**Mirror-sighting baseplate compass**

**Who and why**
- Hillwalkers, foresters and field students in northern latitudes.
- They want one pocket tool for map work, sighting a landmark and measuring a slope.

**Market**
- 50,000 a year.
- Shop price about €80, so factory cost below €15.

**What it must do**
- Show landmark and dial together. The mirror holds itself anywhere from 40° to 60°, and also opens flat for map work.
- Read bearings and back bearings to 2°. The set bearing takes 20 to 80 N·mm to turn.
- The needle settles within 4 s and swings freely at 5° of tilt.
- Correct for magnetic declination up to 30° either way, in the field, with nothing that can be left at home. The setting stays put.
- Read slopes up to 60° within 3°.
- Measure at least 75 mm and 3 inches on a map, and one kilometre at 1:24,000 and 1:50,000. Enlarge small print at least 3 times.
- Lie on a map without rocking or sliding.
- Aiming and reading marks can be found after dusk.

**Size and mass**
- Closed: at most 120 × 72 × 24 mm.
- At most 100 g, ready to use with its tether.

**Handling and abuse**
- Dial and mirror are protected in the pocket. It opens with one thumb, at no more than 12 N.
- 80 N tug on the tether.
- 80 N on the closed compass, as when someone leans on a rucksack.
- 20 N on the far edge of the mirror part when it is open flat and the compass is held in the hand.

**Environment**
- −20 to +50 °C, rain, snow and grit.

# The design

**What has to fit in 24 mm**

The height sets the layout. A dial, a mirror above it and a protecting back have to share 24 mm, and the whole must weigh under 100 g. I put the turning dial in a clear plate and hinge a mirrored lid over it. The plate is 5 mm thick and the bezel stands 8 mm above it. The glass hangs 2.5 mm higher, the lid's back is at 19.5 mm, and feet add 0.5 mm: 20 mm in all.

The lid covers the dial and stops short of the plate's front. That leaves room there for the tether; the magnifier sits beside the dial, under the lid. Opened to 180°, its back lies level with the feet, so plate and lid rest on the map together.

**The plate as a beam**

The worst load on the plate is not the lean but the 20 N on the open lid. The lid's tip is 113.6 mm from the dial's centre, where the plate is only two narrow rails beside a 50 mm bore and a 55.2 mm recess. The moment is 20 × 113.6 = 2,270 N·mm. The rails together have about 115 mm⁴, and their top face lies 2.2 mm from the neutral axis, so it sees about 45 MPa of tension. A 4 mm plate with the same recess would see 69 MPa, about all that acrylic bears. So 5 mm it is.

Acrylic is the choice because rulers and lens need a clear, hard surface. Polycarbonate is tougher but scratches sooner on gritty maps. The ticks on the map face are only 0.15 mm deep, so that no crack starts from them. The rulers run to 85 mm and 3.5 inches, and two corner scales give the kilometre. The lens has 60 mm radii on both sides, so its focal length is about 61 mm, and 250 / 61 gives 4 times. It has to be lifted off the map to do that.

The tether, a 2.3 mm polyester cord, hitches round a bridge at the plate's end. An 80 N tug over its 6.8 mm span gives 80 × 6.8 / 4 = 136 N·mm on a section modulus of at least 5.4 mm³, or 25 MPa.

**A needle that stops swinging**

Two ways of damping are open: eddy currents in a copper cup, or oil. A 1 mm copper cup round this needle weighs about 17 g against 6 g for the oil. That would bring the compass to about 102 g, and the copper hides the map. Oil it is, about 7 ml of light paraffin in a welded acrylic capsule.

Oil expands. Over 35 °C either way it gains about 0.17 ml on the capsule, which the 1 mm floor and cover take up by bulging some 0.2 mm each. The disc below is 0.5 mm away.

The needle hangs from a sapphire vee jewel on a hardened steel point, with its centre of mass about 1.3 mm below the point. Its square south tail is the heavier end, to offset the field's dip in the north. At 5° of tilt its tip still clears the slope pointer by over 0.4 mm. Everything else of metal is brass, bronze or nickel silver. The pivot's steel is magnetic, so it is demagnetised, and it stands on the needle's own axis.

The slope pointer swings on the same pivot. It is clear film with a small brass arrowhead, and by the sum it lags under 1°.

**Declination without a shaft in the oil**

The orienting arrow must turn against the capsule's lines. Turning something inside the capsule needs a shaft seal in the oil. So the arrow sits on a clear disc under the capsule. A disc turned directly by a finger is too coarse, as 1° is only 0.4 mm at its rim. I drive it with an 8-tooth pinion on 150 teeth, so 1° takes nearly 19° of the key. The key hangs on the tether.

An O-ring of 44 × 1.5 mm, squeezed 13%, centres the disc, holds its setting and closes the gap to the map side. It must be ordered at 40 Shore A; a harder ring would overload the fine teeth.

**Friction that holds a bearing and a lid**

The bezel comes down on the plate from above, and a retaining ring snaps into it from below. Between ring and plate sits a six-wave bronze spring that gives about 2.5 N. With friction of 0.2 on both rubbing faces at a 26 mm radius, turning takes 2 × 2.5 × 0.2 × 26 = 26 N·mm.

For the lid, a tight hinge pin is the simple brake, but it would hold the acrylic lugs under constant stress and craze them. Instead the 1.8 mm pins run free in 2 mm holes. Two O-rings, squeezed from 1.8 to 1.4 mm between lid and lugs, give the friction. The lid is glass-filled nylon, and its roof is 3 mm thick behind the mirror, so that the roof takes more of the lean than the glass. A moulded hook catches 0.8 mm under a ramp in the plate and cams free when the tab is lifted.

The lid's walls run down to 0.4 mm above the plate. Ended at the hinge's axis, they would leave a 4.5 mm gap along the sides for grit. The back wall runs on past the plate's lugs, where slots cut through it would leave three holes of about 7 × 4 mm; it has only a notch for the rear index post. The hook's mould core leaves an opening in the roof, and a 0.5 mm polycarbonate sheet, glued into the lid's back and sunk 0.1 mm, covers it. All this weighs about 2 g.

**What €15 allows**

A machined aluminium bezel would need its flutes, 180 engraved lines and four windows cut one by one. At 50,000 a year a mould forms them all in one shot, so the bezel is ASA, which stands sunlight. The same reasoning gives ten injection moulded pieces, with draft on most walls and ticks along the pull. Snaps and welds replace screws.

- Capsule cup, cover, plug and collar are acrylic; the retaining ring is ABS, the declination disc polycarbonate and the cord's slider ASA.
- The three feet are compression moulded silicone with barbed studs.
- Needle, bob, key and wave spring are stamped. The film arm, the hook's cover and the three glowing marks are cut with steel-rule dies.
- Hub and pivot are turned. Pinion and hinge pins are cold headed, and the pinion's teeth are then hobbed.
- Mirror, jewel, O-rings and cord are bought.

**Order of assembly**

Needle and jewel are staked to the hub. Collar, slope pointer, pivot and needle go into the cup. The cover is welded on, the oil drawn in under vacuum and the plug welded. The capsule is glued into the bezel, keyed at north. Pinion, disc and O-ring follow. The plate gets its feet and marks, the dial goes in from above, and ring and spring snap in from below. The lid comes with its mirror, sight mark, hook's cover and O-rings, then the pins. Slider and key are threaded last and the cord is hitched.

**Check against the brief**

- Closed size: met, 105.8 × 64 × 20 mm against 120 × 72 × 24.
- Mass: met, about 91 g against 100: 82 g of pieces, 6 g of oil and 2 to 3 g of cord.
- Bearings to 2°: the scale has 2° divisions and an index at each end. Neither it nor the slope scale and rulers have figures in the model yet; these must be added. The whole instrument is to be tested against known bearings.
- Bearing torque: 26 N·mm by the sum; friction to be tested.
- Dial and mirror in the pocket: the shut lid covers both against knocks. Grit still finds slits: 0.4 to 0.5 mm along the plate, and up to 1.5 mm beside the hook, under the hinge's O-rings and at the lid's two rear corners, where the side walls end just short of the hinge's axis. How narrow a slit keeps grit out is to be tested.
- Mirror at 40° to 60°, with landmark and dial in view: to be tested. Opening flat: met, at 180°.
- Needle at 5° of tilt: not shown. The tip's 0.45 mm of room is used up by 1.5° more, and dip that the tail doesn't balance tilts it too; that has to be worked out for the latitudes of sale. Settling: I estimate 2 s; to be tested, also at −20 °C, where the oil is thickest.
- Declination of 30° either way: met, as the scale runs to 90° each way. Holding the setting: to be tested. This is the weakest spot. After months at rest, with the tightest O-ring fit, breaking the disc free may take all that tooth and key bear. If it does, the gland must squeeze the ring less.
- Slope: scale to 90°. Under 1° of lag plus half a division makes about 2°; to be tested.
- Map lengths, kilometre scales and enlargement: met, with 85 mm against 75, 3.5 inches against 3, kilometres of 41.7 and 20 mm, and 4 times against 3.
- Lying on a map: three feet cannot rock by themselves, but the open lid is one more support; rocking and grip to be tested. A finger on a ruler's front end presses outside the feet's triangle and tips the plate, so the front needs a wider footing. They lift the rulers 0.5 mm off the paper.
- Marks after dusk: to be tested.
- Opening force: I estimate about 5 N, but close to 10 N while the nylon is still dry from the mould; to be tested.
- 80 N on the tether: 25 MPa in the bridge. If the lid is held, each hinge pin sees 40 × 8.5 / 4 / 0.573 = 148 MPa. To be proved by a pull.
- 80 N on the closed lid: I estimate under 30 MPa in the glass; to be tested.
- 20 N on the open lid: 45 MPa in the rails. The stop is at most 9.5 mm from the pins, so they hold at least 20 × 80.8 / 9.5 = 170 N and see about 315 MPa; their temper must be specified for that. Hinge and stop to be tested.
- Temperature, rain and grit: to be tested.
- Cost: not costed, so €15 stays open until pieces, moulds and assembly are priced. Moulded bezel, snaps and welds serve it.

design.py (build123d, millimetres) builds the pieces and their assembly, and ends with product, the parts list, where each made piece names the folder of its shop programs. Its other words: bodies: what moves as one, the first standing still; joins: how the copies of a body hold; joints: a tree, each at 0 in the pose drawn; after: joints that move first; holds_by: the pair that keeps a setting, or hand, or load; flexible: thin and springy; stops: copies that meet at the end of a range; couples: gears, screws, belts and cables; cables: drawn only; order: each copy with the way it comes from, and how far; show: about six seconds of the product at work; stands: false if it is held, hung or bolted down; set: formed after fitting; slack: loose by nature, but captive; limbs: a latch, tab or flap that bends as part of its piece; yearly: how many are made in a year; spec: the ratings, loads, sizes and flows of such a product. Part 1 of 2:

FILE: design.py
"""Mirror sighting baseplate compass with geared declination, clinometer and lanyard.

Pieces are drawn face up. Sizes that end in _Z count from the face that lies on the map; x runs from the dial toward the cord.
"""
from math import acos, cos, degrees, pi, radians, sqrt, tan

from build123d import *


DRAFT = 1
LEAN = tan(radians(DRAFT))
SHUT_OFF = 3  # draft of an opening's edge, where the mould's halves shut on each other
SHUT_LEAN = tan(radians(SHUT_OFF))
PLAY, CLOSE_PLAY, END_PLAY, GLUE = 0.3, 0.2, 0.4, 0.1
TICK_W, TICK_DEPTH = 0.3, 0.25
FINE_DEPTH = 0.15  # lines in acrylic that bends are shallow, so that no crack starts from them
UPRIGHT = (Align.CENTER, Align.CENTER, Align.MIN)

# Baseplate
WIDTH, END_R = 64, 60
PLATE_BACK, PLATE_FRONT, PLATE_CORNERS = -35.5, 69, (10, 5)
PLATE_T, PLATE_BEVEL = 5, 0.4
RECESS_D = 55.2
RECESS_DEPTH, BORE_D = 2, 50
LENS_AT, LENS_D, LENS_RIM_D = (35, -12), 14.5, 15.5
LENS_R, LENS_SUNK = 60, 0.15  # biconvex, 4 x
WINDOW_X, WINDOW_L, WINDOW_W, WINDOW_ANGLE, RAMP = 43.3, 5, 10.2, 84, 1
RAMP_Z = 3.5  # top of the 45 degree ramp that the catch holds under
SLOT_X, SLOT_L, SLOT_W = 63.3, 4.2, 6.8
BRIDGE_L, BRIDGE_W = 3, 14.5
BRIDGE_RISE, BRIDGE_Z = 2.3, 5.9  # keeps the cord off the map
MARK_X, MARK_L, MARK_W, POST_L, POST_W = 31.5, 5.5, 1.6, 7.2, 4
MARK_T, MARK_TIP_R = 0.5, 0.25

# Scales: (parts, length of every n-th tick)
RULE_ZERO, RULE_Y, SIXTEENTH = 57.5, 31.3, 25.4 / 16
MM_RULE = (85, {10: 4.2, 5: 2.2, 1: 1.3})
INCH_RULE = (56, {8: 3.6, 4: 1.8, 1: 0.9})
ROAMERS = {24000: ((60, -24.7), 20, {2: 2.8, 1: 1.8}), 50000: ((51.3, 25.3), 10, {1: 1.8})}  # a kilometre each way from a corner
BEZEL_SCALE = (180, {45: 4.5, 5: 2.6, 1: 1.4})
SLOPE_SCALE = (90, {45: 3, 5: 2.2, 1: 1.7})

# Feet
FEET_AT = [(-26, 23), (-26, -23), (52, 0)]
FOOT_D, FOOT_SEAT_D, STUD_D = 8, 8.4, 4.5
FOOT_SUNK, FOOT_PROUD, STUD_NECK, STUD_SUNK = 1, 0.5, 3.5, 1.2

# Hinge
HINGE_X, KNUCKLE_R = -32.8, 4
LUGS, LUG_R, LUG_W, LUG_PITCH = 3, 2.5, 6.8, 13.8
HINGE_Z, LUG_ROOT_R, LEAD_L, LEAD_ANGLE, LEAD_DROP = 9.5, 0.6, 0.9, 30, 1
PIN_HOLE, PIN_D, PIN_L, PIN_GAP = 2, 1.8, 22, 1  # a pin from each side
PIN_TIP_D, PIN_TIP_L = 0.9, 1  # the point finds the bore of the squeezed O-ring
PIN_SEAT, PIN_HEAD_D, PIN_HEAD_L = 2.5, 2.53, 3  # the knurl's crests rise to 2.7 and cut into the lid; drawn plain
BRAKE_CORD, BRAKE_GAP = 1.8, 1.4  # ISO 3601 O-rings 1.8 x 1.8, 80 Shore, dry, squeezed 22% against the outer lugs
BRAKE_Y, BRAKE_D = LUG_PITCH + (LUG_W + BRAKE_GAP) / 2, PIN_D + 2 * BRAKE_CORD
BRAKE_PINCH, BRAKE_CORNER = 0.1, 1.2

# Lid; its heights count from the hinge axis
LID_BACK, LID_FRONT, LID_CORNERS, LUG_SLOT_END = -37, 44.5, (12, 12), -29.9
LID_H = HINGE_Z + FOOT_PROUD  # opened flat, the lid lies level with the feet
LID_WALL, BACK_WALL, LID_EDGE_R = 2, 2.3, 3
SKIRT = HINGE_Z - PLATE_T - END_PLAY  # the walls run this far below the hinge axis, to keep grit out
SKIRT_STEP, SKIRT_REACH = 0.2, 1  # there they are thinner on both faces, and rooted in the walls above
ROOF_T = 3.3
ROOF = LID_H - ROOF_T
SHOULDER_X = 2 * HINGE_X - PLATE_BACK - HINGE_Z * LEAN
TAB_ROOT, TAB_TIP, TAB_ROOT_W, TAB_TIP_W = 43.5, 48, 20.5, 10
TAB_INSET, REST_INSET, SIGHT_NOTCH = 5, 0.5, 1.2
SIGHT_MARK_X, SIGHT_MARK_L = 45, 2.2
CATCH_W, CATCH_T = 8, 1
CATCH_BARB, CATCH_GAP, CATCH_LEAD = 1, 0.2, 1.7  # it bites 0.8 under the ramp
CATCH_SLIT, CATCH_RELIEF, CATCH_FLEX = 1.3, 1.3, 5
CATCH_COVER_L, CATCH_COVER_W, CATCH_COVER_T, CATCH_COVER_R = 6, 13, 0.5, 1
CATCH_X, CATCH_HOLD = WINDOW_X - WINDOW_L / 2 + CATCH_GAP, RAMP_Z + CATCH_GAP - HINGE_Z
MIRROR_BACK, MIRROR_INSET = -26.3, 5.3
MIRROR_T, MIRROR_SUNK = 1, 0.3

# Retaining ring and wave spring
RING_D, RING_BORE, RING_BEVEL = 52.5, 43.5, 0.2
RING_Z, RING_T, JOURNAL_Z, SPIGOT_BORE, SPIGOT_Z = 0.1, 1.1, 4.2, 47, 10.7
HOOKS, HOOK_W, HOOK_SLIT, HOOK_ROOT_Z, HOOK_Z = 4, 8, 1.2, 3.6, 9.2
HOOK_BARB, BARB_W, BARB_H, BARB_LAND = 0.4, 4.4, 1.2, 0.2  # 25 degree lead-in; the hooks go in at about 50 N, strained 2.2%
JOURNAL_R = (BORE_D - CLOSE_PLAY) / 2
WAVE_D, WAVE_BORE, WAVE_T, WAVES, CREASE_R = 52.5, 50.2, 0.2, 6, 1
WAVE_FORMED = 1.7
WAVE_Z = (RING_Z + RING_T + RECESS_DEPTH - WAVE_FORMED) / 2

# Bezel
BEZEL_D, BEZEL_BORE = 55, 39
BEZEL_H, SEAT_WALL, BEZEL_LEAD, PINION_BOSS_W = 8, 1.2, 1, 6.6
DIAL_R, DIAL_SLOPE, DIAL_INSET, NORTH_MARK_R = 21.5, 10, 0.9, 20.3
FLUTES, FLUTE_R, FLUTE_DEPTH, FLUTE_FOOT = 36, 2, 0.5, 1.5
INDEX_Z = PLATE_T + BEZEL_H - (BEZEL_D / 2 - DIAL_INSET - DIAL_R) * tan(radians(DIAL_SLOPE))  # level with the ends of the ticks

# Capsule; it is full of light paraffin oil, which moves floor and cover 0.2 each way between -30 and 60 C
CAPSULE_D, CAPSULE_WALL, BOSS_D = 40.5, 1.2, 3.4
CHAMBER_R = CAPSULE_D / 2 - CAPSULE_WALL
CAPSULE_Z, FLANGE_Z, COVER_Z, PANE_T, FLANGE_D = 1.7, 8.2, 9.3, 1, 42.5
COVER_D = 41.5  # its rim stands 0.6 off the bezel, as room for the gate's stub
COVER_STEP, CAP_R, WELD_RADII, WELD_RIDGE = 0.6, 2.2, (19.5, 20.3), 0.3
TONGUE_L, TONGUE_W = 1, 3  # keys the capsule's north to the bezel's
PORT_Z, PORT_D, PLUG_L, PLUG_TAPER, PLUG_MELT = 5.5, 2, 1.6, 6, 0.1
PLUG_R = CAPSULE_D / 2 - GLUE
MERIDIANS, MERIDIAN_PITCH, MERIDIAN_SOUTH_R, SCALE_R, NORTH_LINE = (-3, -2, -1, 1, 2, 3), 4.75, 15, 19.2, 3
ARROW_ROOT, ARROW_TIP, ARROW_W, ARROW_BARB, ARROW_ANGLE, ARROW_LINE = 3.8, 20, 3.4, 6, 35, 0.6

# Needle and its bearing
NEEDLE_TIP, NEEDLE_W, NEEDLE_POINT, NEEDLE_EYE = 17.25, 2.2, 1.8, 7.6
NEEDLE_TAIL = 17  # the square tail marks south, and its weight balances the field's dip in northern latitudes
NEEDLE_T, NEEDLE_Z, NEEDLE_TILT = 0.4, 6.7, 7
NEEDLE_LIFT = 0.9  # the hub meets the cover's cap while the pivot is still in its bore
HUB_D, HUB_H, HUB_BORE, HUB_NECK, HUB_RIM_D, HUB_RIM_T = 4, 2.4, 1.8, 3, 3.5, 0.3
HUB_LIP_D, HUB_LIP_BORE, HUB_LIP_T = 2.6, 1.6, 0.2
CAP_H = NEEDLE_Z + HUB_H + HUB_LIP_T + NEEDLE_LIFT - COVER_Z
JEWEL_D, JEWEL_H, JEWEL_CUP, JEWEL_ANGLE, JEWEL_R = 2, 1.2, 0.7, 90, 0.2  # a 2 mm vee jewel
JEWEL_Z = NEEDLE_Z + HUB_H - JEWEL_H
PIVOT_D, PIVOT_HOLE, PIVOT_ANGLE, PIVOT_R = 0.95, 1, 60, 0.1
PIVOT_Z = CAPSULE_Z + PANE_T
PIVOT_L = JEWEL_Z + JEWEL_CUP - PIVOT_Z

# Clinometer; it swings on the pivot's shank, between the collar and a keeper that is turned on the pivot
COLLAR_D, ARM_L = 7, 17.5
ARM_W, ARM_T, ARM_HOLE, BOB_T = 3, 0.25, 1.15, 0.5
COLLAR_Z, COLLAR_T, NECK_D, KEEPER_D, KEEPER_T = 3.3, 1, 2.8, 2.2, 0.4
ARM_Z = COLLAR_Z + COLLAR_T
KEEPER_Z = ARM_Z + ARM_T + CLOSE_PLAY
BOB_R, BOB_L, BOB_W, BOB_STEM_L, BOB_STEM_W = 12.5, 3.2, 3, 1.3, 0.8

# Declination gears, 18.75 : 1; the shift keeps the pinion free of undercut, for a contact ratio of 1.25
MODULE, DISC_TEETH, PINION_TEETH = 0.3, 150, 8
PRESSURE_ANGLE, SHIFT, BACKLASH, TOPPING = 20, 0.55, 0.07, 0.04
ROOT_ROUND = 0.13  # height of the full round between the disc's teeth
DISC_Z, DISC_T, GEAR_Z, GEAR_FACE = 0.2, 1, 5.3, 2.7
STEM_D, STEM_HOLE = 1.9, 2
STEM_PLAY = (STEM_HOLE - STEM_D) / 2  # the teeth push the pinion out by its play, so its bearing lies that much further in
PINION_R, PINION_ANGLE = MODULE * (DISC_TEETH + PINION_TEETH) / 2 - STEM_PLAY, -45  # north-east on the bezel
PINION_L, PINION_POCKET, KEY_SLOT, KEY_SLOT_DEPTH = 7.2, 3.7, 0.5, 0.8
SEAL_BORE, SEAL_CORD = 44, 1.5  # O-ring, 40 Shore, in silicone grease: it centres, brakes and seals the disc
SEAL_SEAT_D, GLAND_D, GLAND_L = 44.1, 46.7, 2  # squeezed 13%, filled to 67%
SEAL_LEAD_L, SEAL_LEAD_ANGLE = 0.5, 15  # the seat's lead-in (ISO 3601-2) starts inside the O-ring's bore
SEAL_LEAD_ROUNDS = (0.05, 0.5)  # at the shoulder and at the seat
GLAND_Z = RING_Z + RING_T

# Lanyard
CORD_D = 2.3
SLIDER_L, SLIDER_D, SLIDER_END_D, SLIDER_EDGE_R, SLIDER_SEAM, SEAM_R = 15.5, 11.8, 10, 2, -1.5, 0.1
SLIDER_MOUTH, SLIDER_WAIST = 5.6, 3.6  # the waist pinches both strands by a fifth
KEY_L, KEY_W, KEY_TAPER, KEY_TIP, KEY_BEVEL = 27, 5, 9, 1, 7
KEY_HOLE_X, KEY_HOLE_D, KEY_SLIT_L, KEY_SLIT_W = 18.5, 2.8, 6, 0.8
KEY_T, KEY_TIP_T = 0.9, 0.4

NORTH, NEEDLE_ANGLE, ARM_ANGLE = -70, 41, -8
SLIDER_AT = Vector(-18, 70.5, SLIDER_D / 2)
KEY_AT, KEY_ANGLE, KEY_TILT = (-112.4, 53.4), 46, 7
FACE_DOWN = Pos(0, 0, HINGE_Z + LID_H) * Rot(180, 0, 0)


def section(*corners):
    """A polygon in the XZ plane; a corner is (x, z) or (x, z, radius)."""
    with BuildSketch(Plane.XZ) as sketch:
        Polygon(*[corner[:2] for corner in corners], align=None)
        for x, z, radius in (corner for corner in corners if len(corner) == 3):
            fillet(sketch.vertices().sort_by_distance((x, z))[0], radius)
    return sketch.sketch


def outline(back, front, corners, inset=0):
    """Plan of plate, lid and mirror: straight sides and back, arched front, round corners."""
    with BuildSketch() as sketch:
        with Locations((back, 0)):
            Rectangle(2 * END_R, WIDTH - 2 * inset, align=(Align.MIN, Align.CENTER))
        with Locations((front - END_R, 0)):
            Circle(END_R - inset, mode=Mode.INTERSECT)
        fillet(sketch.vertices().group_by(Axis.X)[1], corners[1] - inset)
        fillet(sketch.vertices().group_by(Axis.X)[0], corners[0] - inset)
    return sketch.sketch


def pointer(length, width):
    """Plan of an index: a 60 degree point toward -X, and a round end."""
    tip, end, side = -length / 2 - MARK_TIP_R, (length - width) / 2, width / 2
    shoulder = tip + side / tan(radians(30))
    with BuildSketch() as sketch:
        Polygon((tip, 0), (shoulder, -side), (end, -side), (end, side), (shoulder, side), align=None)
        fillet(sketch.vertices().sort_by(Axis.X)[:3], MARK_TIP_R)
        with Locations((end, 0)):
            Circle(side)
    return sketch.sketch


def groove(length, width=TICK_W, depth=FINE_DEPTH):
    """A V line along +X, engraved in a face that looks down."""
    with BuildPart() as cut:
        with BuildSketch(Plane.YZ):
            Polygon((-0.6 * width, -0.2 * depth), (0.6 * width, -0.2 * depth), (0, depth), align=None)
        extrude(amount=length)
    return cut.part


def ticks(place, parts, lengths, first=0, depth=FINE_DEPTH):
    """A scale: tick number i lies at place(i)."""
    grooves = {n: groove(length, depth=depth) for n, length in lengths.items()}
    return [place(i) * grooves[max(n for n in grooves if i % n == 0)] for i in range(first, parts + 1)]


def polar(radius, angle):
    return Vector(radius, 0).rotate(Axis.Z, angle)


def point(angle, radius):
    """A cone of that angle whose rounded tip looks up at the origin."""
    with BuildPart() as cone:
        with BuildSketch(Plane.XZ):
            with BuildLine():
                tip = CenterArc((0, -radius), radius, angle / 2, 90 - angle / 2)
                flank = PolarLine(tip @ 0, 2 * PIVOT_L, angle / 2 - 90)
                Polyline(flank @ 1, (0, (flank @ 1).Y), tip @ 1)
            make_face()
        revolve()
    return cone.part


def gear(teeth, shift, backlash=0, topping=0):
    """Involute spur gear with a tooth on +X; topping shortens tips that would run to a point."""
    pitch, pressure = MODULE * teeth / 2, radians(PRESSURE_ANGLE)
    base, root, tip = pitch * cos(pressure), pitch + MODULE * (shift - 1.25), pitch + MODULE * (shift + 1) - topping
    thickness = MODULE * (pi / 2 + 2 * shift * tan(pressure)) - backlash
    half = thickness / (2 * pitch) + tan(pressure) - pressure
    foot = max(root + ROOT_ROUND, base)
    rolls = {r: acos(min(base / r, 1)) for r in (foot, (foot + tip) / 2, tip)}
    rising, falling = ([polar(r, side * degrees(half - tan(a) + a)) for r, a in rolls.items()] for side in (-1, 1))
    with BuildLine() as tooth:
        ThreePointArc(*rising)
        ThreePointArc(rising[2], (tip, 0), falling[2])
        ThreePointArc(*falling)
        ThreePointArc(falling[0], polar(root, 180 / teeth), rising[0].rotate(Axis.Z, 360 / teeth))
    return Face(Wire([Rot(0, 0, 360 * i / teeth) * edge for i in range(teeth) for edge in tooth.edges()]))


def spigot_r(z):
    """Radius of the slim cone on which ring and bezel fit without play."""
    return JOURNAL_R - HOOK_BARB + (HOOK_Z - z) * LEAN


def make_baseplate():
    root_z = PLATE_T - 2 * PLATE_BEVEL
    spread = (HINGE_Z - root_z) * LEAN
    with BuildPart() as plate:
        extrude(outline(PLATE_BACK, PLATE_FRONT, PLATE_CORNERS), PLATE_T, taper=DRAFT)
        chamfer(plate.edges().group_by(Axis.Z)[-1], PLATE_BEVEL)
        # Hinge lugs
        with BuildPart():
            with BuildSketch(Plane.XZ):
                with BuildLine():
                    sides = Polyline((HINGE_X - LUG_R, HINGE_Z), (HINGE_X - LUG_R - spread, root_z),
                                     (HINGE_X + LUG_R + spread, root_z), (HINGE_X + LUG_R, HINGE_Z))
                    RadiusArc(sides @ 0, sides @ 1, LUG_R)
                make_face()
            extrude(amount=WIDTH / 2, both=True)
            with BuildSketch(Plane((HINGE_X, 0, root_z))):
                with GridLocations(0, LUG_PITCH, 1, LUGS):
                    Rectangle(4 * LUG_R, LUG_W + 2 * spread)
            extrude(amount=HINGE_Z + LUG_R, taper=DRAFT, mode=Mode.INTERSECT)
        fillet(plate.edges(Select.NEW).group_by(Axis.Z)[-1], LUG_ROOT_R)
        # A crescent lead-in on both outer lugs eases them between the O-rings
        with BuildSketch(Plane((HINGE_X, 0, HINGE_Z - LEAD_DROP))):
            with Locations((LUG_R + LEAD_DROP - LEAD_L, LUG_PITCH + LUG_W / 2)):
                Rectangle(LUG_R, LUG_R, rotation=-LEAD_ANGLE, align=Align.MIN)
            mirror(about=Plane.XZ)
        revolve(axis=Axis((HINGE_X, 0, HINGE_Z - LEAD_DROP), (0, -1, 0)), revolution_arc=180, mode=Mode.SUBTRACT)
        # Posts that hold the index marks level with the degree scale; a hairline runs on from each point
        with BuildSketch(Plane.XY.offset(root_z)):
            with PolarLocations(MARK_X, 2):
                RectangleRounded(POST_L, POST_W, 1.5)
        extrude(amount=INDEX_Z - root_z, taper=DRAFT)
        with BuildSketch(Plane.XY.offset(INDEX_Z)):
            with PolarLocations(MARK_X, 2):
                add(pointer(MARK_L, MARK_W))
            offset(amount=GLUE)
        extrude(amount=-MARK_T, mode=Mode.SUBTRACT)
        add(Pos(-MARK_X, 0, INDEX_Z) * Rot(180, 0, 0) * groove(2 * MARK_X, depth=TICK_DEPTH), mode=Mode.SUBTRACT)
        # Bore for the hinge pins, stepped bore for the retaining ring
        with Locations(Pos(HINGE_X, 0, HINGE_Z) * Rot(90, 0, 0)):
            Hole(PIN_HOLE / 2)
        with Locations(Rot(180, 0, 0)):
            CounterBoreHole(BORE_D / 2, RECESS_D / 2, RECESS_DEPTH)
        # Lens, sunk below both faces
        with BuildSketch(Plane((*LENS_AT, PLATE_T / 2), (1, 0, 0), (0, -1, 0))):
            with BuildLine():
                crown, sag = PLATE_T / 2 - LENS_SUNK, LENS_R - sqrt(LENS_R**2 - LENS_D**2 / 4)
                curve = RadiusArc((0, crown), (LENS_D / 2, crown - sag), LENS_R)
                Polyline(curve @ 1, (LENS_RIM_D / 2, PLATE_T / 2), (0, PLATE_T / 2), curve @ 0)
            make_face()
            mirror(about=Plane.XZ)
        revolve(axis=Axis(LENS_AT, (0, 0, 1)), mode=Mode.SUBTRACT)
        # Latch window with its ramp
        with BuildPart(mode=Mode.SUBTRACT) as window:
            with BuildSketch(Plane((WINDOW_X, 0, 0))) as mouth:
                Trapezoid(WINDOW_W + 2 * RAMP, WINDOW_L + 2 * RAMP, WINDOW_ANGLE, rotation=90)
                fillet(mouth.vertices(), RAMP + 0.3)
            extrude(amount=RAMP_Z - RAMP)
            extrude(window.faces().sort_by(Axis.Z)[-1], RAMP, taper=45)
            extrude(window.faces().sort_by(Axis.Z)[-1], PLATE_T)
        # Cord slot, and the bridge that arches over the cord
        with BuildSketch(Plane.YZ.offset(SLOT_X + SLOT_L / 2)):
            with BuildLine():
                arch = SagittaArc((-BRIDGE_W / 2, root_z), (BRIDGE_W / 2, root_z), BRIDGE_Z - root_z)
                Line(arch @ 0, arch @ 1)
            make_face()
        extrude(amount=BRIDGE_L)
        with BuildSketch(Plane((SLOT_X, 0, 0))):
            RectangleRounded(SLOT_L, SLOT_W, 0.8)
        extrude(amount=PLATE_T, mode=Mode.SUBTRACT)
        with Locations((PLATE_FRONT, 0)):
            Box(2 * (PLATE_FRONT - SLOT_X), SLOT_W, BRIDGE_RISE, align=UPRIGHT, mode=Mode.SUBTRACT)
        # Seats for the feet
        with Locations(FEET_AT):
            Cylinder(FOOT_SEAT_D / 2, FOOT_SUNK, align=UPRIGHT, mode=Mode.SUBTRACT)
            with Locations((0, 0, PLATE_T)):
                CounterBoreHole(STUD_NECK / 2, (STUD_D + PLAY) / 2, STUD_SUNK)
        # Rules and map scales
        lines = ticks(lambda i: Location((RULE_ZERO - i, -RULE_Y), 90), *MM_RULE)
        lines += ticks(lambda i: Location((RULE_ZERO - i * SIXTEENTH, RULE_Y), -90), *INCH_RULE)
        for ratio, ((x, y), parts, lengths) in ROAMERS.items():
            step, inward = 1e6 / ratio / parts, 1 if y < 0 else -1
            lines += ticks(lambda i: Location((x - i * step, y), 90 * inward), parts, lengths, first=1)
            lines += ticks(lambda i: Location((x, y + inward * i * step), 180), parts, lengths, first=1)
            base = Pos(step - TICK_W, 0) * groove((parts - 1) * step + 2 * TICK_W)
            lines += [Location((x, y), angle) * base for angle in (180, 90 * inward)]
        add(lines, mode=Mode.SUBTRACT)
    return plate.part


def make_foot():
    """A dished pad with a barbed stud."""
    sole, top = -FOOT_SUNK - FOOT_PROUD, PLATE_T - FOOT_SUNK
    with BuildPart() as foot:
        revolve(section((0, -FOOT_SUNK), (STUD_NECK / 2, -FOOT_SUNK), (STUD_D / 2, sole), (FOOT_D / 2, sole, FOOT_PROUD),
                        (FOOT_D / 2, 0), (STUD_NECK / 2, 0), (STUD_NECK / 2, top - STUD_SUNK), (STUD_D / 2, top - STUD_SUNK),
                        ((STUD_NECK - PLAY) / 2, top), (0, top)))
    return foot.part


def make_index_mark():
    """An inlay of phosphorescent sheet."""
    with BuildPart() as mark:
        extrude(pointer(MARK_L, MARK_W), MARK_T)
    return mark.part


def make_sight_mark():
    with BuildPart() as mark:
        with BuildSketch():
            SlotOverall(SIGHT_MARK_L, MARK_W)
        extrude(amount=MARK_T)
    return mark.part

def make_catch_cover():
    """A sheet over the catch's relief; it lies just below the lid's back, so that nothing peels it off."""
    with BuildPart() as cover:
        with BuildSketch():
            RectangleRounded(CATCH_COVER_L, CATCH_COVER_W, CATCH_COVER_R)
        extrude(amount=CATCH_COVER_T)
    return cover.part


def mirror_outline():
    return outline(MIRROR_BACK, LID_FRONT, (MIRROR_INSET + MIRROR_T, LID_CORNERS[1]), MIRROR_INSET)


def make_mirror():
    with BuildPart() as glass:
        extrude(mirror_outline(), MIRROR_T)
        # Sighting line; it is scribed through the coating only
        add(Pos(LID_BACK, 0, -TICK_DEPTH / 2) * groove(LID_FRONT - LID_BACK, depth=TICK_DEPTH), mode=Mode.SUBTRACT)
    return glass.part

def lid_hollow():
    """The room inside the lid, whose back leans where the index post's notch opens into it, and the gap in the front wall under the tab."""
    with BuildPart() as hollow:
        extrude(outline(LID_BACK + LID_WALL, LID_FRONT, LID_CORNERS, LID_WALL), ROOF, taper=DRAFT)
        split(bisect_by=Plane((SHOULDER_X + BACK_WALL, 0, 0), z_dir=(1, 0, -SHUT_LEAN)))
        fillet(hollow.faces().sort_by(Axis.X)[0].edges().group_by(Axis.Z, tol_digits=2)[1], LID_WALL)
        fillet(hollow.edges().group_by(Axis.Z)[-1], LID_EDGE_R - LID_WALL)
        with BuildSketch(-Plane((LID_FRONT, 0, ROOF))):
            Rectangle(2 * TAB_INSET, TAB_ROOT_W + PLAY)
        extrude(amount=ROOF, taper=-SHUT_OFF)
    return hollow.part


def lid_skirt():
    """Side and front walls below the hinge axis, down to just above the plate; under the tab the rests take their place."""
    inset = LID_WALL - SKIRT_STEP - (SKIRT + SKIRT_REACH) * LEAN
    with BuildPart() as skirt:
        blank = outline(LID_BACK + SKIRT_STEP, LID_FRONT, LID_CORNERS, SKIRT_STEP)
        extrude(Pos(0, 0, SKIRT_REACH) * blank, -SKIRT - SKIRT_REACH, taper=DRAFT)
        split(bisect_by=Plane((HINGE_X + LUG_R, 0, 0), z_dir=(1, 0, 0)))
        room = outline(LID_BACK + inset, LID_FRONT, LID_CORNERS, inset)
        extrude(Pos(0, 0, -SKIRT) * room, LID_H, taper=DRAFT, mode=Mode.SUBTRACT)
        with Locations((LID_FRONT, 0)):
            Box(4 * TAB_INSET, TAB_ROOT_W + LID_WALL - 2 * END_PLAY, LID_H, mode=Mode.SUBTRACT)
    return skirt.part


def catch_relief():
    """The opening in the lid's roof over the barb."""
    with BuildPart() as relief:
        with BuildSketch(Plane((CATCH_X, 0, CATCH_HOLD))):
            Rectangle(CATCH_RELIEF, CATCH_W, align=(Align.MAX, Align.CENTER))
        extrude(amount=HINGE_Z + LID_H, taper=-SHUT_OFF)
    return relief.part


def brake_pockets():
    """Three flats hold each O-ring on the hinge's axis until its pin is in; the corners take the squeezed rubber."""
    with BuildPart() as pockets:
        with BuildSketch(Plane.XZ.offset(BRAKE_Y), Plane.XZ.offset(-BRAKE_Y)):
            with Locations((HINGE_X, BRAKE_D / 2)):
                RectangleRounded(BRAKE_D - BRAKE_PINCH, 2 * BRAKE_D, BRAKE_CORNER, align=(Align.CENTER, Align.MAX))
        extrude(amount=BRAKE_GAP / 2, both=True)
    return pockets.part


def make_lid():
    with BuildPart() as lid:
        extrude(outline(LID_BACK, LID_FRONT, LID_CORNERS), LID_H, taper=DRAFT, both=True)
        fillet(lid.edges().group_by(Axis.Z)[-1], LID_EDGE_R)
        # Side view: the knuckles, and the shoulder that stops the open lid; slots for the lugs
        with BuildSketch(Plane.XZ):
            Polygon((SHOULDER_X, 0), (TAB_TIP, 0), (TAB_TIP, LID_H), (SHOULDER_X + LID_H * LEAN, LID_H), align=None)
            with Locations((HINGE_X, 0)):
                Circle(KNUCKLE_R)
        extrude(amount=WIDTH, both=True, mode=Mode.INTERSECT)
        with BuildSketch(Plane((LUG_SLOT_END, 0, 0))):
            with GridLocations(0, LUG_PITCH, 1, LUGS):
                Rectangle(2 * KNUCKLE_R, LUG_W + 2 * PLAY, align=(Align.MAX, Align.CENTER))
        extrude(amount=LID_H, taper=-DRAFT, both=True, mode=Mode.SUBTRACT)
        # A notch for the index post, which reaches further in than the lugs
        with BuildSketch(-Plane((LUG_SLOT_END, 0, INDEX_Z + END_PLAY - HINGE_Z))):
            Rectangle(2 * LUG_R, POST_W + 2 * PLAY)
        extrude(amount=LID_H, taper=-DRAFT, mode=Mode.SUBTRACT)
        # Thumb tab with the V sight
        with BuildSketch(Plane.XY.offset(ROOF)) as tab:
            Polygon((LID_FRONT - TAB_INSET, 0), (TAB_TIP - SIGHT_NOTCH, 0), (TAB_TIP, SIGHT_NOTCH), (TAB_TIP, TAB_TIP_W / 2),
                    (TAB_ROOT, TAB_ROOT_W / 2), (LID_FRONT - TAB_INSET, TAB_ROOT_W / 2), align=None)
            fillet(tab.vertices().group_by(Axis.X)[-1].sort_by(Axis.Y)[-1], LID_EDGE_R)
            mirror(about=Plane.XZ)
        extrude(amount=ROOF_T)
        add(lid_hollow(), mode=Mode.SUBTRACT)
        add(lid_skirt())
        # Beside the catch the front wall runs down to the plate as two rests
        with BuildSketch(-Plane.XY.offset(ROOF)):
            with Locations((LID_FRONT - END_R, 0)):
                Circle(END_R - REST_INSET)
                Circle(END_R - REST_INSET - LID_WALL, mode=Mode.SUBTRACT)
            with Locations((LID_FRONT, 0)):
                Rectangle(2 * TAB_INSET, TAB_ROOT_W + LID_WALL, mode=Mode.INTERSECT)
                Rectangle(2 * TAB_INSET, CATCH_W + 2 * CATCH_SLIT, mode=Mode.SUBTRACT)
        extrude(amount=HINGE_Z + ROOF - PLATE_T, taper=DRAFT)
        # Catch: 30 degree lead-in, 45 degree holding face
        with BuildPart():
            end, lean = CATCH_HOLD - CATCH_BARB - CATCH_LEAD, (ROOF - CATCH_HOLD) * SHUT_LEAN
            extrude(section((CATCH_X, end), (CATCH_X + CATCH_T, end, 0.5), (CATCH_X + CATCH_T + lean, ROOF), (CATCH_X + lean, ROOF),
                            (CATCH_X, CATCH_HOLD), (CATCH_X - CATCH_BARB, CATCH_HOLD - CATCH_BARB)), CATCH_W, both=True)
            with BuildSketch(Plane((CATCH_X, 0, end))):
                Rectangle(CATCH_W, CATCH_W - 2 * (CATCH_HOLD - end) * LEAN)
            extrude(amount=ROOF - end, taper=-DRAFT, mode=Mode.INTERSECT)
        add(catch_relief(), mode=Mode.SUBTRACT)
        # Seat for the cover over that opening
        with BuildSketch(Plane((CATCH_X - CATCH_RELIEF / 2, 0, LID_H))):
            RectangleRounded(CATCH_COVER_L + END_PLAY, CATCH_COVER_W + END_PLAY, CATCH_COVER_R)
        extrude(amount=-CATCH_COVER_T - GLUE, mode=Mode.SUBTRACT)
        # Seats for mirror and sight mark
        with BuildSketch(Plane.XY.offset(ROOF)):
            offset(mirror_outline(), PLAY)
        extrude(amount=MIRROR_SUNK, mode=Mode.SUBTRACT)
        with BuildSketch(Plane((SIGHT_MARK_X, 0, ROOF))):
            SlotOverall(SIGHT_MARK_L + END_PLAY, MARK_W + END_PLAY)
        extrude(amount=MARK_T, mode=Mode.SUBTRACT)
        # Hinge bore, snug on the pins at both sides of every lug, with a seat for each head and a pocket for each O-ring
        for side in (1, -1):
            with Locations(Pos(HINGE_X, side * WIDTH / 2) * Rot(-90 * side, 0, 0)):
                CounterBoreHole(PIN_D / 2, PIN_SEAT / 2, (WIDTH - PIN_GAP) / 2 - PIN_L, WIDTH / 2)
        add(brake_pockets(), mode=Mode.SUBTRACT)
    return lid.part


def make_hinge_pin():
    shank, head, top = PIN_D / 2, PIN_HEAD_D / 2, PIN_L + PIN_HEAD_L
    with BuildPart() as pin:
        revolve(section((0, 0), (PIN_TIP_D / 2, 0), (shank, PIN_TIP_L), (shank, PIN_L), (head, PIN_L), (head, top), (0, top)))
        fillet(pin.edges().filter_by(GeomType.CIRCLE), 0.15)
    return pin.part


def make_hinge_o_ring(bore=PIN_D, cord_d=BRAKE_CORD):
    with BuildPart() as ring:
        Torus((bore + cord_d) / 2, cord_d / 2)
    return ring.part


def make_disc_o_ring():
    return make_hinge_o_ring(SEAL_BORE, SEAL_CORD)


def make_retaining_ring():
    """Flange under the plate's lip, journal in its bore, seat and gland for the disc, and a spigot that snaps into the bezel."""
    bore, gland, inner = RING_BORE / 2, GLAND_D / 2, SPIGOT_BORE / 2
    root, step, notch, hook, top = (z - RING_Z for z in (HOOK_ROOT_Z, JOURNAL_Z, GEAR_Z, HOOK_Z, SPIGOT_Z))
    with BuildPart() as ring:
        revolve(section((bore, 0), (RING_D / 2, 0), (RING_D / 2, RING_T), (JOURNAL_R, RING_T, 0.2), (JOURNAL_R, step),
                        (spigot_r(JOURNAL_Z + PLAY), step + PLAY), (spigot_r(SPIGOT_Z), top), (inner + (top - root) * LEAN, top),
                        (inner, root), (gland, RING_T + GLAND_L), (gland, RING_T, 0.2), (bore, RING_T)))
        chamfer(ring.edges().group_by(Axis.Z)[0], RING_BEVEL)
        # Hooks between slits, with a lead-in and a square holding face; each arm covers its barb's window
        with BuildPart():
            back = spigot_r(SPIGOT_Z) - GLUE / 2
            revolve(section((back, hook), (JOURNAL_R, hook), (JOURNAL_R, hook + BARB_LAND), (back, hook + BARB_H)))
            with PolarLocations(inner, HOOKS):
                Box(HOOK_W, BARB_W, top, align=UPRIGHT, mode=Mode.INTERSECT)
        with BuildSketch(Plane.XY.offset(root)):
            with PolarLocations(inner, HOOKS), GridLocations(0, HOOK_W + HOOK_SLIT, 1, 2):
                Rectangle(HOOK_W, HOOK_SLIT)
        extrude(amount=top, taper=-DRAFT, mode=Mode.SUBTRACT)
        # A notch carries the pinion, and wedges on its boss, which keys the ring to the bezel
        with BuildSketch(Plane.XY.offset(notch)):
            with PolarLocations(PINION_R, 1, PINION_ANGLE):
                Rectangle(PINION_BOSS_W, PINION_BOSS_W)
        extrude(amount=top, taper=-DRAFT, mode=Mode.SUBTRACT)
    return ring.part


def wave_form(thickness):
    """The shape of the spring and its dies, on a wider ring: straight flanks between creases that are tight enough to stay."""
    step, rise, mean = 180 / WAVES, WAVE_FORMED - WAVE_T, (WAVE_D + WAVE_BORE) / 4
    slope = rise / (mean * radians(step))
    half, sag = degrees(CREASE_R * slope / mean), CREASE_R * slope**2 / 2
    course = [(i * step + a, rise - z if i % 2 else z) for i in range(2 * WAVES + 1)
              for a, z in ((-half, sag), (0, 0), (half, sag), (step / 2, rise / 2))]
    with BuildPart() as form:
        for i in range(0, 8 * WAVES, 2):
            rims = [Edge.make_three_point_arc(*[polar(r, a) + (0, 0, z) for a, z in course[i:i + 3]]) for r in (0.9 * mean, 1.1 * mean)]
            extrude(Face.make_surface_from_curves(*rims), thickness, dir=(0, 0, 1))
    return form.part


def make_wave_spring():
    """Drawn as high as it is formed, so it reaches into the ring's flange and the plate's lip, which squeeze it."""
    with BuildPart() as spring:
        Cylinder(WAVE_D / 2, WAVE_FORMED, align=UPRIGHT)
        Hole(WAVE_BORE / 2)
        add(wave_form(WAVE_T), mode=Mode.INTERSECT)
    return spring.part


def barb_window():
    """A barb catches on its sill; pressing all four in opens the dial for cleaning."""
    with BuildPart() as window:
        with BuildSketch(Plane.YZ.offset(JOURNAL_R - 2 * HOOK_BARB)):
            with Locations((0, HOOK_Z - PLATE_T)):
                Rectangle(BARB_W + END_PLAY, BARB_H + GLUE, align=(Align.CENTER, Align.MIN))
        extrude(amount=BEZEL_D / 2)
    return window.part


def make_bezel():
    rim, seat = BEZEL_D / 2, FLANGE_D / 2 + GLUE
    boss, under, lip, roof = (z - PLATE_T for z in (GEAR_Z + CLOSE_PLAY, FLANGE_Z, COVER_Z + PANE_T, SPIGOT_Z + CLOSE_PLAY))
    brow = BEZEL_H - (rim - DIAL_R) * tan(radians(DIAL_SLOPE))
    with BuildPart() as bezel:
        revolve(section((BORE_D / 2, 0), (rim, 0), (rim - brow * LEAN, brow, 0.5), (DIAL_R, BEZEL_H),  # skirt and dial
                        (BEZEL_BORE / 2, BEZEL_H), (BEZEL_BORE / 2, lip), (seat, lip),  # lip over the capsule
                        (seat, under), (seat + SEAT_WALL, under), (seat + SEAT_WALL + (roof - under) * LEAN, roof),
                        (spigot_r(PLATE_T + roof), roof), (spigot_r(PLATE_T + BEZEL_LEAD), BEZEL_LEAD)))  # socket for the ring
        with PolarLocations(0, HOOKS):
            add(barb_window(), mode=Mode.SUBTRACT)
        # Grip flutes
        with PolarLocations(rim + FLUTE_R - FLUTE_DEPTH, FLUTES, 180 / FLUTES):
            with Locations(Pos(0, 0, FLUTE_FOOT) * Rot(0, -DRAFT, 0)):
                Cylinder(FLUTE_R, BEZEL_H, align=UPRIGHT, mode=Mode.SUBTRACT)
        # The pinion's boss, clear of the disc's teeth, with its pocket and bearing
        with BuildSketch(Plane.XY.offset(boss)):
            with PolarLocations(PINION_R, 1, PINION_ANGLE):
                Rectangle(PINION_POCKET + END_PLAY, PINION_BOSS_W)
        extrude(amount=roof - boss, taper=-DRAFT)
        Cylinder(GLAND_D / 2, under, align=UPRIGHT, mode=Mode.SUBTRACT)
        with Locations(Pos(polar(PINION_R, PINION_ANGLE)) * Rot(180, 0, 0)):
            CounterBoreHole(STEM_HOLE / 2, PINION_POCKET / 2, under)
        # Keyway for the capsule's tongue, under north
        with Locations((seat, 0, under)):
            Box(3 * SEAT_WALL, TONGUE_W + GLUE, lip - under, align=UPRIGHT, mode=Mode.SUBTRACT)
        # Degree scale and north mark
        dial = Pos(rim, 0, brow) * Rot(0, 180 + DIAL_SLOPE, 0) * Pos(DIAL_INSET, 0)
        add(ticks(lambda i: Rot(0, 0, 360 * i / BEZEL_SCALE[0]) * dial, *BEZEL_SCALE, first=1, depth=TICK_DEPTH), mode=Mode.SUBTRACT)
        with BuildSketch(Plane((NORTH_MARK_R, 0, BEZEL_H))):
            RegularPolygon(1, 3)
        extrude(amount=-TICK_DEPTH, mode=Mode.SUBTRACT)
    return bezel.part


def make_declination_disc():
    """A clear dish under the capsule: a shoulder that lies on the ring and carries the O-ring, a band that shuts the gland, teeth."""
    boss, seat, band = (RING_BORE - PLAY) / 2, SEAL_SEAT_D / 2, GLAND_D / 2 - PLAY
    shoulder, gland, foot, top = (z - DISC_Z for z in (GLAND_Z, GLAND_Z + GLAND_L, GEAR_Z - PLAY, GEAR_Z + GEAR_FACE))
    nose = seat - SEAL_LEAD_L * tan(radians(SEAL_LEAD_ANGLE))
    neck = ARROW_TIP - ARROW_W / 2 / tan(radians(ARROW_ANGLE))
    with BuildPart() as disc:
        revolve(section((0, 0), (boss, 0), (boss + shoulder * LEAN, shoulder),
                        (nose, shoulder, SEAL_LEAD_ROUNDS[0]), (seat, shoulder + SEAL_LEAD_L, SEAL_LEAD_ROUNDS[1]), (seat, gland),
                        (band - (foot - gland) * LEAN, gland), (band, foot), (0, foot)))
        with BuildSketch(Plane.XY.offset(foot)):
            add(gear(DISC_TEETH, -SHIFT, BACKLASH), rotation=PINION_ANGLE)
        extrude(amount=top - foot)
        revolve(section((0, DISC_T), (boss - DISC_T, DISC_T, 0.4), (boss - DISC_T + top * LEAN, top), (0, top)), mode=Mode.SUBTRACT)
        # Orienting arrow; the line in its tail reads the declination
        lines = [Pos(-SCALE_R, 0) * groove(ARROW_W, depth=TICK_DEPTH)]
        for side in (1, -1):
            lines += [Pos(ARROW_ROOT, side * ARROW_W / 2) * groove(neck - ARROW_ROOT, ARROW_LINE, TICK_DEPTH),
                      Pos(-SCALE_R, side * ARROW_W / 2) * groove(SCALE_R - ARROW_ROOT, ARROW_LINE, TICK_DEPTH),
                      Location((ARROW_TIP, 0), 180 + side * ARROW_ANGLE) * groove(ARROW_BARB, ARROW_LINE, TICK_DEPTH)]
        add(lines, mode=Mode.SUBTRACT)
    return disc.part


def make_pinion():
    with BuildPart() as pinion:
        extrude(gear(PINION_TEETH, SHIFT, topping=TOPPING), GEAR_FACE, dir=(0, 0, 1))
        Cylinder(STEM_D / 2, PINION_L, align=UPRIGHT)
        fillet(pinion.edges().group_by(Axis.Z)[-1], 0.2)
        with Locations((0, 0, PINION_L - KEY_SLOT_DEPTH)):
            Box(2 * STEM_D, KEY_SLOT, KEY_SLOT_DEPTH, align=UPRIGHT, mode=Mode.SUBTRACT)
    return pinion.part


def port_core(reach=1):
    """The cone of the filling port, PORT_D across at the plug's outer end."""
    with BuildPart() as core:
        with BuildSketch(Plane((PLUG_R - PLUG_L, 0, PORT_Z - CAPSULE_Z), z_dir=(1, 0, 0))):
            Circle(PORT_D / 2 - PLUG_L * tan(radians(PLUG_TAPER)))
        extrude(amount=PLUG_L + reach, taper=-PLUG_TAPER)
    return core.part


def make_capsule_cup():
    flange, top, seat, neck = (z - CAPSULE_Z for z in (FLANGE_Z, COVER_Z, COLLAR_Z, ARM_Z - CLOSE_PLAY))
    with BuildPart() as cup:
        # The boss ends below the collar's face, so that no glue reaches the clinometer
        revolve(section((0, 0), (CAPSULE_D / 2 - flange * LEAN, 0, 0.6), (CAPSULE_D / 2, flange, 0.3),
                        (FLANGE_D / 2, flange), (FLANGE_D / 2, top), (CHAMBER_R, top), (CHAMBER_R - top * LEAN, PANE_T, 0.5),
                        (BOSS_D / 2, PANE_T, 0.3), (BOSS_D / 2, seat), (NECK_D / 2, seat), (NECK_D / 2, neck), (0, neck)))
        with Locations((0, 0, neck)):
            Hole(PIVOT_HOLE / 2, neck - PANE_T)
        # At north: the tongue, and the taper filling port in the stiff wall
        with Locations((FLANGE_D / 2, 0, flange)):
            Box(2 * TONGUE_L, TONGUE_W, top - flange, align=UPRIGHT)
        add(port_core(), mode=Mode.SUBTRACT)
        # Meridian lines; scale for declination and slope, 90 degrees each way from south
        for y in (i * MERIDIAN_PITCH for i in MERIDIANS):
            south, north = sqrt(MERIDIAN_SOUTH_R**2 - y**2), sqrt(SCALE_R**2 - y**2)
            add(Pos(-south, y) * groove(south + north), mode=Mode.SUBTRACT)
        add(Pos(SCALE_R - NORTH_LINE, 0) * groove(NORTH_LINE), mode=Mode.SUBTRACT)
        add(ticks(lambda i: Rot(0, 0, 180 * i / SLOPE_SCALE[0] - 90) * Pos(-SCALE_R, 0), *SLOPE_SCALE), mode=Mode.SUBTRACT)
    return cup.part


def make_capsule_cover():
    """A step locates it in the cup, and a cap clears the hub; two ridges melt into an ultrasonic weld on the flange."""
    rim, step, cap = COVER_D / 2, CHAMBER_R - GLUE, CAP_R + PANE_T / 2
    inner = step - CAPSULE_WALL
    ridges = [corner for r in WELD_RADII for corner in ((r - WELD_RIDGE, 0), (r, -WELD_RIDGE), (r + WELD_RIDGE, 0))]
    with BuildPart() as cover:
        revolve(section((0, CAP_H), (CAP_R, CAP_H), (CAP_R + CAP_H, 0, 1),
                        (inner, 0, 0.5), (inner + COVER_STEP / 2, -COVER_STEP), (step, -COVER_STEP), (step, 0), *ridges,
                        (rim, 0), (rim, PANE_T), (cap + CAP_H, PANE_T, 0.5), (cap, PANE_T + CAP_H, 1), (0, PANE_T + CAP_H)))
    return cover.part


def make_fill_plug():
    """A taper stopper, larger than its port: it wedges tight on the oil, and is then driven home ultrasonically, which welds it."""
    with BuildPart() as plug:
        with BuildSketch():
            Circle((PORT_D + PLUG_MELT) / 2)
        extrude(amount=PLUG_L, taper=PLUG_TAPER)
    return plug.part

def make_pivot():
    with BuildPart() as pivot:
        Cylinder(PIVOT_D / 2, 2 * PIVOT_L, align=UPRIGHT)
        add(Pos(0, 0, PIVOT_L) * point(PIVOT_ANGLE, PIVOT_R), mode=Mode.INTERSECT)
        with Locations((0, 0, KEEPER_Z - PIVOT_Z)):
            Cylinder(KEEPER_D / 2, KEEPER_T, align=UPRIGHT)
    return pivot.part


def make_needle():
    shoulder, side = NEEDLE_TIP - NEEDLE_POINT, NEEDLE_W / 2
    with BuildPart() as needle:
        with BuildSketch() as blank:
            Polygon((NEEDLE_TIP, 0), (shoulder, side), (-NEEDLE_TAIL, side), (-NEEDLE_TAIL, -side), (shoulder, -side), align=None)
            Circle(NEEDLE_EYE / 2)
            fillet(blank.vertices(), 0.3)
            Circle(HUB_NECK / 2, mode=Mode.SUBTRACT)
        extrude(amount=NEEDLE_T)
    return needle.part


def make_hub(rim_d=HUB_RIM_D, rim_t=HUB_RIM_T, lip_bore=HUB_LIP_BORE, lip_t=HUB_LIP_T):
    """As staked: the rim is spread under the needle, and the lip is closed over the jewel, which sits on a shoulder."""
    bore, neck, seat = HUB_BORE / 2, (HUB_NECK - GLUE) / 2, HUB_H - JEWEL_H
    with BuildPart() as hub:
        revolve(section((bore, -rim_t), (rim_d / 2, -rim_t), (rim_d / 2, 0), (bore, 0)))
        revolve(section((bore, 0), (neck, 0), (neck, NEEDLE_T), (HUB_D / 2, NEEDLE_T), (HUB_D / 2, HUB_H),
                        (JEWEL_D / 2, HUB_H), (JEWEL_D / 2, seat), (bore, seat)))
        with BuildSketch(Plane.XY.offset(HUB_H)):
            Circle(HUB_LIP_D / 2)
            Circle(lip_bore / 2, mode=Mode.SUBTRACT)
        extrude(amount=lip_t)
    return hub.part


def make_jewel():
    with BuildPart() as jewel:
        Cylinder(JEWEL_D / 2, JEWEL_H, align=UPRIGHT)
        add(Pos(0, 0, JEWEL_CUP) * point(JEWEL_ANGLE, JEWEL_R), mode=Mode.SUBTRACT)
    return jewel.part

def make_clinometer_arm():
    shoulder, side = BOB_R + BOB_L, ARM_W / 2
    with BuildPart() as arm:
        with BuildSketch() as blank:
            Polygon((0, -side), (shoulder, -side), (ARM_L, 0), (shoulder, side), (0, side), align=None)
            Circle(COLLAR_D / 2)
            fillet(blank.vertices().filter_by(lambda corner: corner.X > 0), 0.5)
            Circle(ARM_HOLE / 2, mode=Mode.SUBTRACT)
        extrude(amount=ARM_T)
    return arm.part


def make_clinometer_bob():
    """The weight that pulls the arm plumb; the film alone is too light to overcome its bearing's friction."""
    with BuildPart() as bob:
        with BuildSketch() as blank:
            Polygon((0, -BOB_W / 2), (BOB_L, 0), (0, BOB_W / 2), align=None)
            Rectangle(BOB_STEM_L, BOB_STEM_W, align=(Align.MAX, Align.CENTER))
            fillet(blank.vertices(), BOB_T / 2)
        extrude(amount=BOB_T)
    return bob.part


def make_collar():
    with BuildPart() as collar:
        Cylinder(COLLAR_D / 2, COLLAR_T, align=UPRIGHT)
        Hole(NECK_D / 2 + GLUE)
    return collar.part


def make_slider():
    end = SLIDER_L / 2
    with BuildPart() as slider:
        with BuildSketch(Plane.XZ) as wall:
            with BuildLine():
                barrel = ThreePointArc((SLIDER_END_D / 2, -end), (SLIDER_D / 2, 0), (SLIDER_END_D / 2, end))
                Polyline(barrel @ 1, (SLIDER_MOUTH / 2, end), (SLIDER_WAIST / 2, 0), (SLIDER_MOUTH / 2, -end), barrel @ 0)
            make_face()
            fillet(wall.vertices().group_by(Axis.X)[-1], SLIDER_EDGE_R)
            with Locations((SLIDER_D / 2, SLIDER_SEAM)):
                Circle(SEAM_R, mode=Mode.SUBTRACT)
        revolve()
    return slider.part


def make_key():
    """A screwdriver, bevelled to fit the pinion's slot."""
    with BuildPart() as key:
        with BuildSketch() as blank:
            Polygon((0, -KEY_TIP / 2), (KEY_TAPER, -KEY_W / 2), (KEY_L, -KEY_W / 2),
                    (KEY_L, KEY_W / 2), (KEY_TAPER, KEY_W / 2), (0, KEY_TIP / 2), align=None)
            for corners, radius in ((1, 20), (-1, 2), (0, 0.25)):  # shoulders, end, tip
                fillet(blank.vertices().group_by(Axis.X)[corners], radius)
            with Locations((KEY_HOLE_X, 0)):
                Circle(KEY_HOLE_D / 2, mode=Mode.SUBTRACT)
                SlotOverall(KEY_SLIT_L, KEY_SLIT_W, align=(Align.MAX, Align.CENTER), mode=Mode.SUBTRACT)
            fillet(blank.vertices().filter_by_position(Axis.X, KEY_HOLE_X - KEY_HOLE_D / 2, KEY_HOLE_X), 0.4)
        extrude(amount=KEY_T)
        extrude(section((0, KEY_TIP_T), (KEY_BEVEL, KEY_T), (0, KEY_T)), KEY_W, both=True, mode=Mode.SUBTRACT)
    return key.part


def level(z, angle=NORTH):
    """A place on the dial's axis, z above the map."""
    return FACE_DOWN * Pos(0, 0, z) * Rot(0, 0, angle)


def on_pinion(z):
    return level(z, NORTH + PINION_ANGLE) * Pos(PINION_R, 0) * Rot(0, 0, 180 / PINION_TEETH)


LID = level(HINGE_Z, 0)
KEY = Pos(*KEY_AT) * Rot(0, 0, KEY_ANGLE) * Rot(0, -KEY_TILT, 0)

if __name__ == "__main__":
    foot, mark, pin, o_ring = make_foot(), make_index_mark(), make_hinge_pin(), make_hinge_o_ring()
    assembly = Compound(children=[
        FACE_DOWN * make_baseplate(),  # Baseplate-1
        *[FACE_DOWN * Pos(x, y, FOOT_SUNK) * foot for x, y in FEET_AT],  # Foot
        *[level(INDEX_Z - MARK_T, angle) * Pos(MARK_X, 0) * mark for angle in (0, 180)],  # Index mark
        LID * make_lid(),  # Lid-1
        LID * Pos(0, 0, ROOF + MIRROR_SUNK - MIRROR_T) * make_mirror(),  # Mirror-1
        LID * Pos(SIGHT_MARK_X, 0, ROOF) * make_sight_mark(),  # Sight mark-1
        LID * Pos(CATCH_X - CATCH_RELIEF / 2, 0, LID_H - CATCH_COVER_T - GLUE) * make_catch_cover(),  # Catch cover-1
        *[LID * Pos(HINGE_X, side * PIN_GAP / 2) * Rot(-90 * side, 0, 0) * pin for side in (1, -1)],  # Hinge pin
        *[LID * Pos(HINGE_X, side * BRAKE_Y) * Rot(90, 0, 0) * o_ring for side in (1, -1)],  # Hinge O-ring
        level(RING_Z) * make_retaining_ring(),  # Retaining ring-1
        level(WAVE_Z) * make_wave_spring(),  # Wave spring-1
        level(PLATE_T) * make_bezel(),  # Bezel-1
        level(DISC_Z) * make_declination_disc(),  # Declination disc-1
        on_pinion(GEAR_Z) * make_pinion(),  # Pinion-1
        level(GLAND_Z + GLAND_L / 2) * make_disc_o_ring(),  # Disc O-ring-1
        level(CAPSULE_Z) * make_capsule_cup(),  # Capsule cup-1
        level(COVER_Z) * make_capsule_cover(),  # Capsule cover-1
        level(PORT_Z) * Pos(PLUG_R, 0) * Rot(0, -90, 0) * make_fill_plug(),  # Fill plug-1
        level(PIVOT_Z) * make_pivot(),  # Pivot-1
        level(COLLAR_Z) * make_collar(),  # Collar-1
        level(ARM_Z, ARM_ANGLE) * make_clinometer_arm(),  # Clinometer arm-1
        level(ARM_Z - BOB_T, ARM_ANGLE) * Pos(BOB_R, 0) * make_clinometer_bob(),  # Clinometer bob-1
        level(NEEDLE_Z, NEEDLE_ANGLE) * make_needle(),  # Needle-1
        level(NEEDLE_Z) * make_hub(),  # Hub-1
        level(JEWEL_Z) * make_jewel(),  # Jewel-1
        Pos(SLIDER_AT) * Rot(0, 90, 0) * make_slider(),  # Slider-1
        KEY * make_key(),  # Key-1
    ])


def cord(*runs):
    """A cable through runs of (body, points); at each point it heads from the one before to the one after."""
    bodies, points = zip(*[(body, Vector(point)) for body, run in runs for point in run])
    ways = [(after - before).normalized() for before, after in zip(points[:1] + points, points[1:] + points[-1:])]
    return {"d": CORD_D, "finish": "#b0141e fabric", "through": list(zip(bodies, points, ways))}


# The lanyard runs from its knot through key and slider to a hitch round the bridge, and back to the knot
KEY_EYE = (KEY * Pos(KEY_HOLE_X, 0)).position
KNOT = [(-95.5, 69.2, 4.7), (-93.5, 70.4, 5), (-91, 71.6, 4), (-90.5, 71.4, 1.4), (-91.3, 68.8, 1.2), (-92.7, 68, 3), (-91.5, 69, 5.2),
        (-89, 70.8, 4.6), (-88.3, 71, 2), (-88.3, 68.2, 1.2)]
KEY_LOOP = [(-89.5, 65, 1.2), (-94, 63.5, 1.2), (-97.7, 64.6, 1.2), KEY_EYE + (0.3, -0.3, -0.6), KEY_EYE + (-0.3, 0.2, 1.4),
            (-101.3, 69.2, 5.2), (-99.7, 73.8, 4), (-92.3, 77, 2), (-74, 73.6, 1.2), (-57, 70, 3.4), (-45, 70.6, 4.4), (-33, 70, 6)]
STRANDS = [[SLIDER_AT + (-SLIDER_L / 2, -0.3, side * CORD_D / 2), SLIDER_AT + (SLIDER_L / 2, side * 1.5, 0)] for side in (1, -1)]
OUTER_LOOP = [(5, 74.5, 3), (22, 81.5, 1.2), (41.5, 94.5, 1.2), (60, 100, 1.2), (79, 101, 1.2), (97, 102, 1.2), (113.5, 96.5, 1.2),
              (123, 82.5, 1.2), (126, 68, 1.2), (128.5, 53.5, 1.2), (119, 37, 1.2), (107.5, 22.5, 2), (100.5, 10.5, 4),
              (86.5, 1.5, 10.5), (77, -0.6, 14)]
HITCH_HALF = [(71, -1.1, 13.6), (67, -1.1, 12.4), (64.3, -1.3, 13.6), (64.3, -1.6, 16.9), (66.6, -1.9, 18.4), (69.8, -1.9, 17.8),
              (70.8, -2.2, 14.8), (70.8, -1.5, 11.9)]
HITCH = HITCH_HALF + [(x, -y, z) for x, y, z in reversed(HITCH_HALF)]
INNER_LOOP = [(76.5, 3, 14), (84.5, 7, 11), (91, 19, 6), (91.5, 37.5, 3.6), (95, 50, 3), (110, 66, 2), (119.5, 73.5, 1.5),
              (123, 70.5, 1.2), (118, 61, 1.2), (105, 47.5, 1.2), (87, 37, 1.2), (63, 34, 1.2), (40, 38.5, 1.2), (17, 56, 1.2), (2, 65, 3)]
TAIL = [(-33, 70, 3.7), (-45, 69.8, 2.1), (-62, 69, 1.2), (-78.5, 69.3, 1.2), (-87, 70, 3), (-94.5, 69, 3)]

UP, DOWN = [0, 0, 1], [0, 0, -1]
RATIO = -PINION_TEETH / DISC_TEETH
BOXED = NEEDLE_ANGLE - NORTH - 180 * RATIO
product = {
    "name": "Mirror sighting baseplate compass",
    "yearly": 50000,
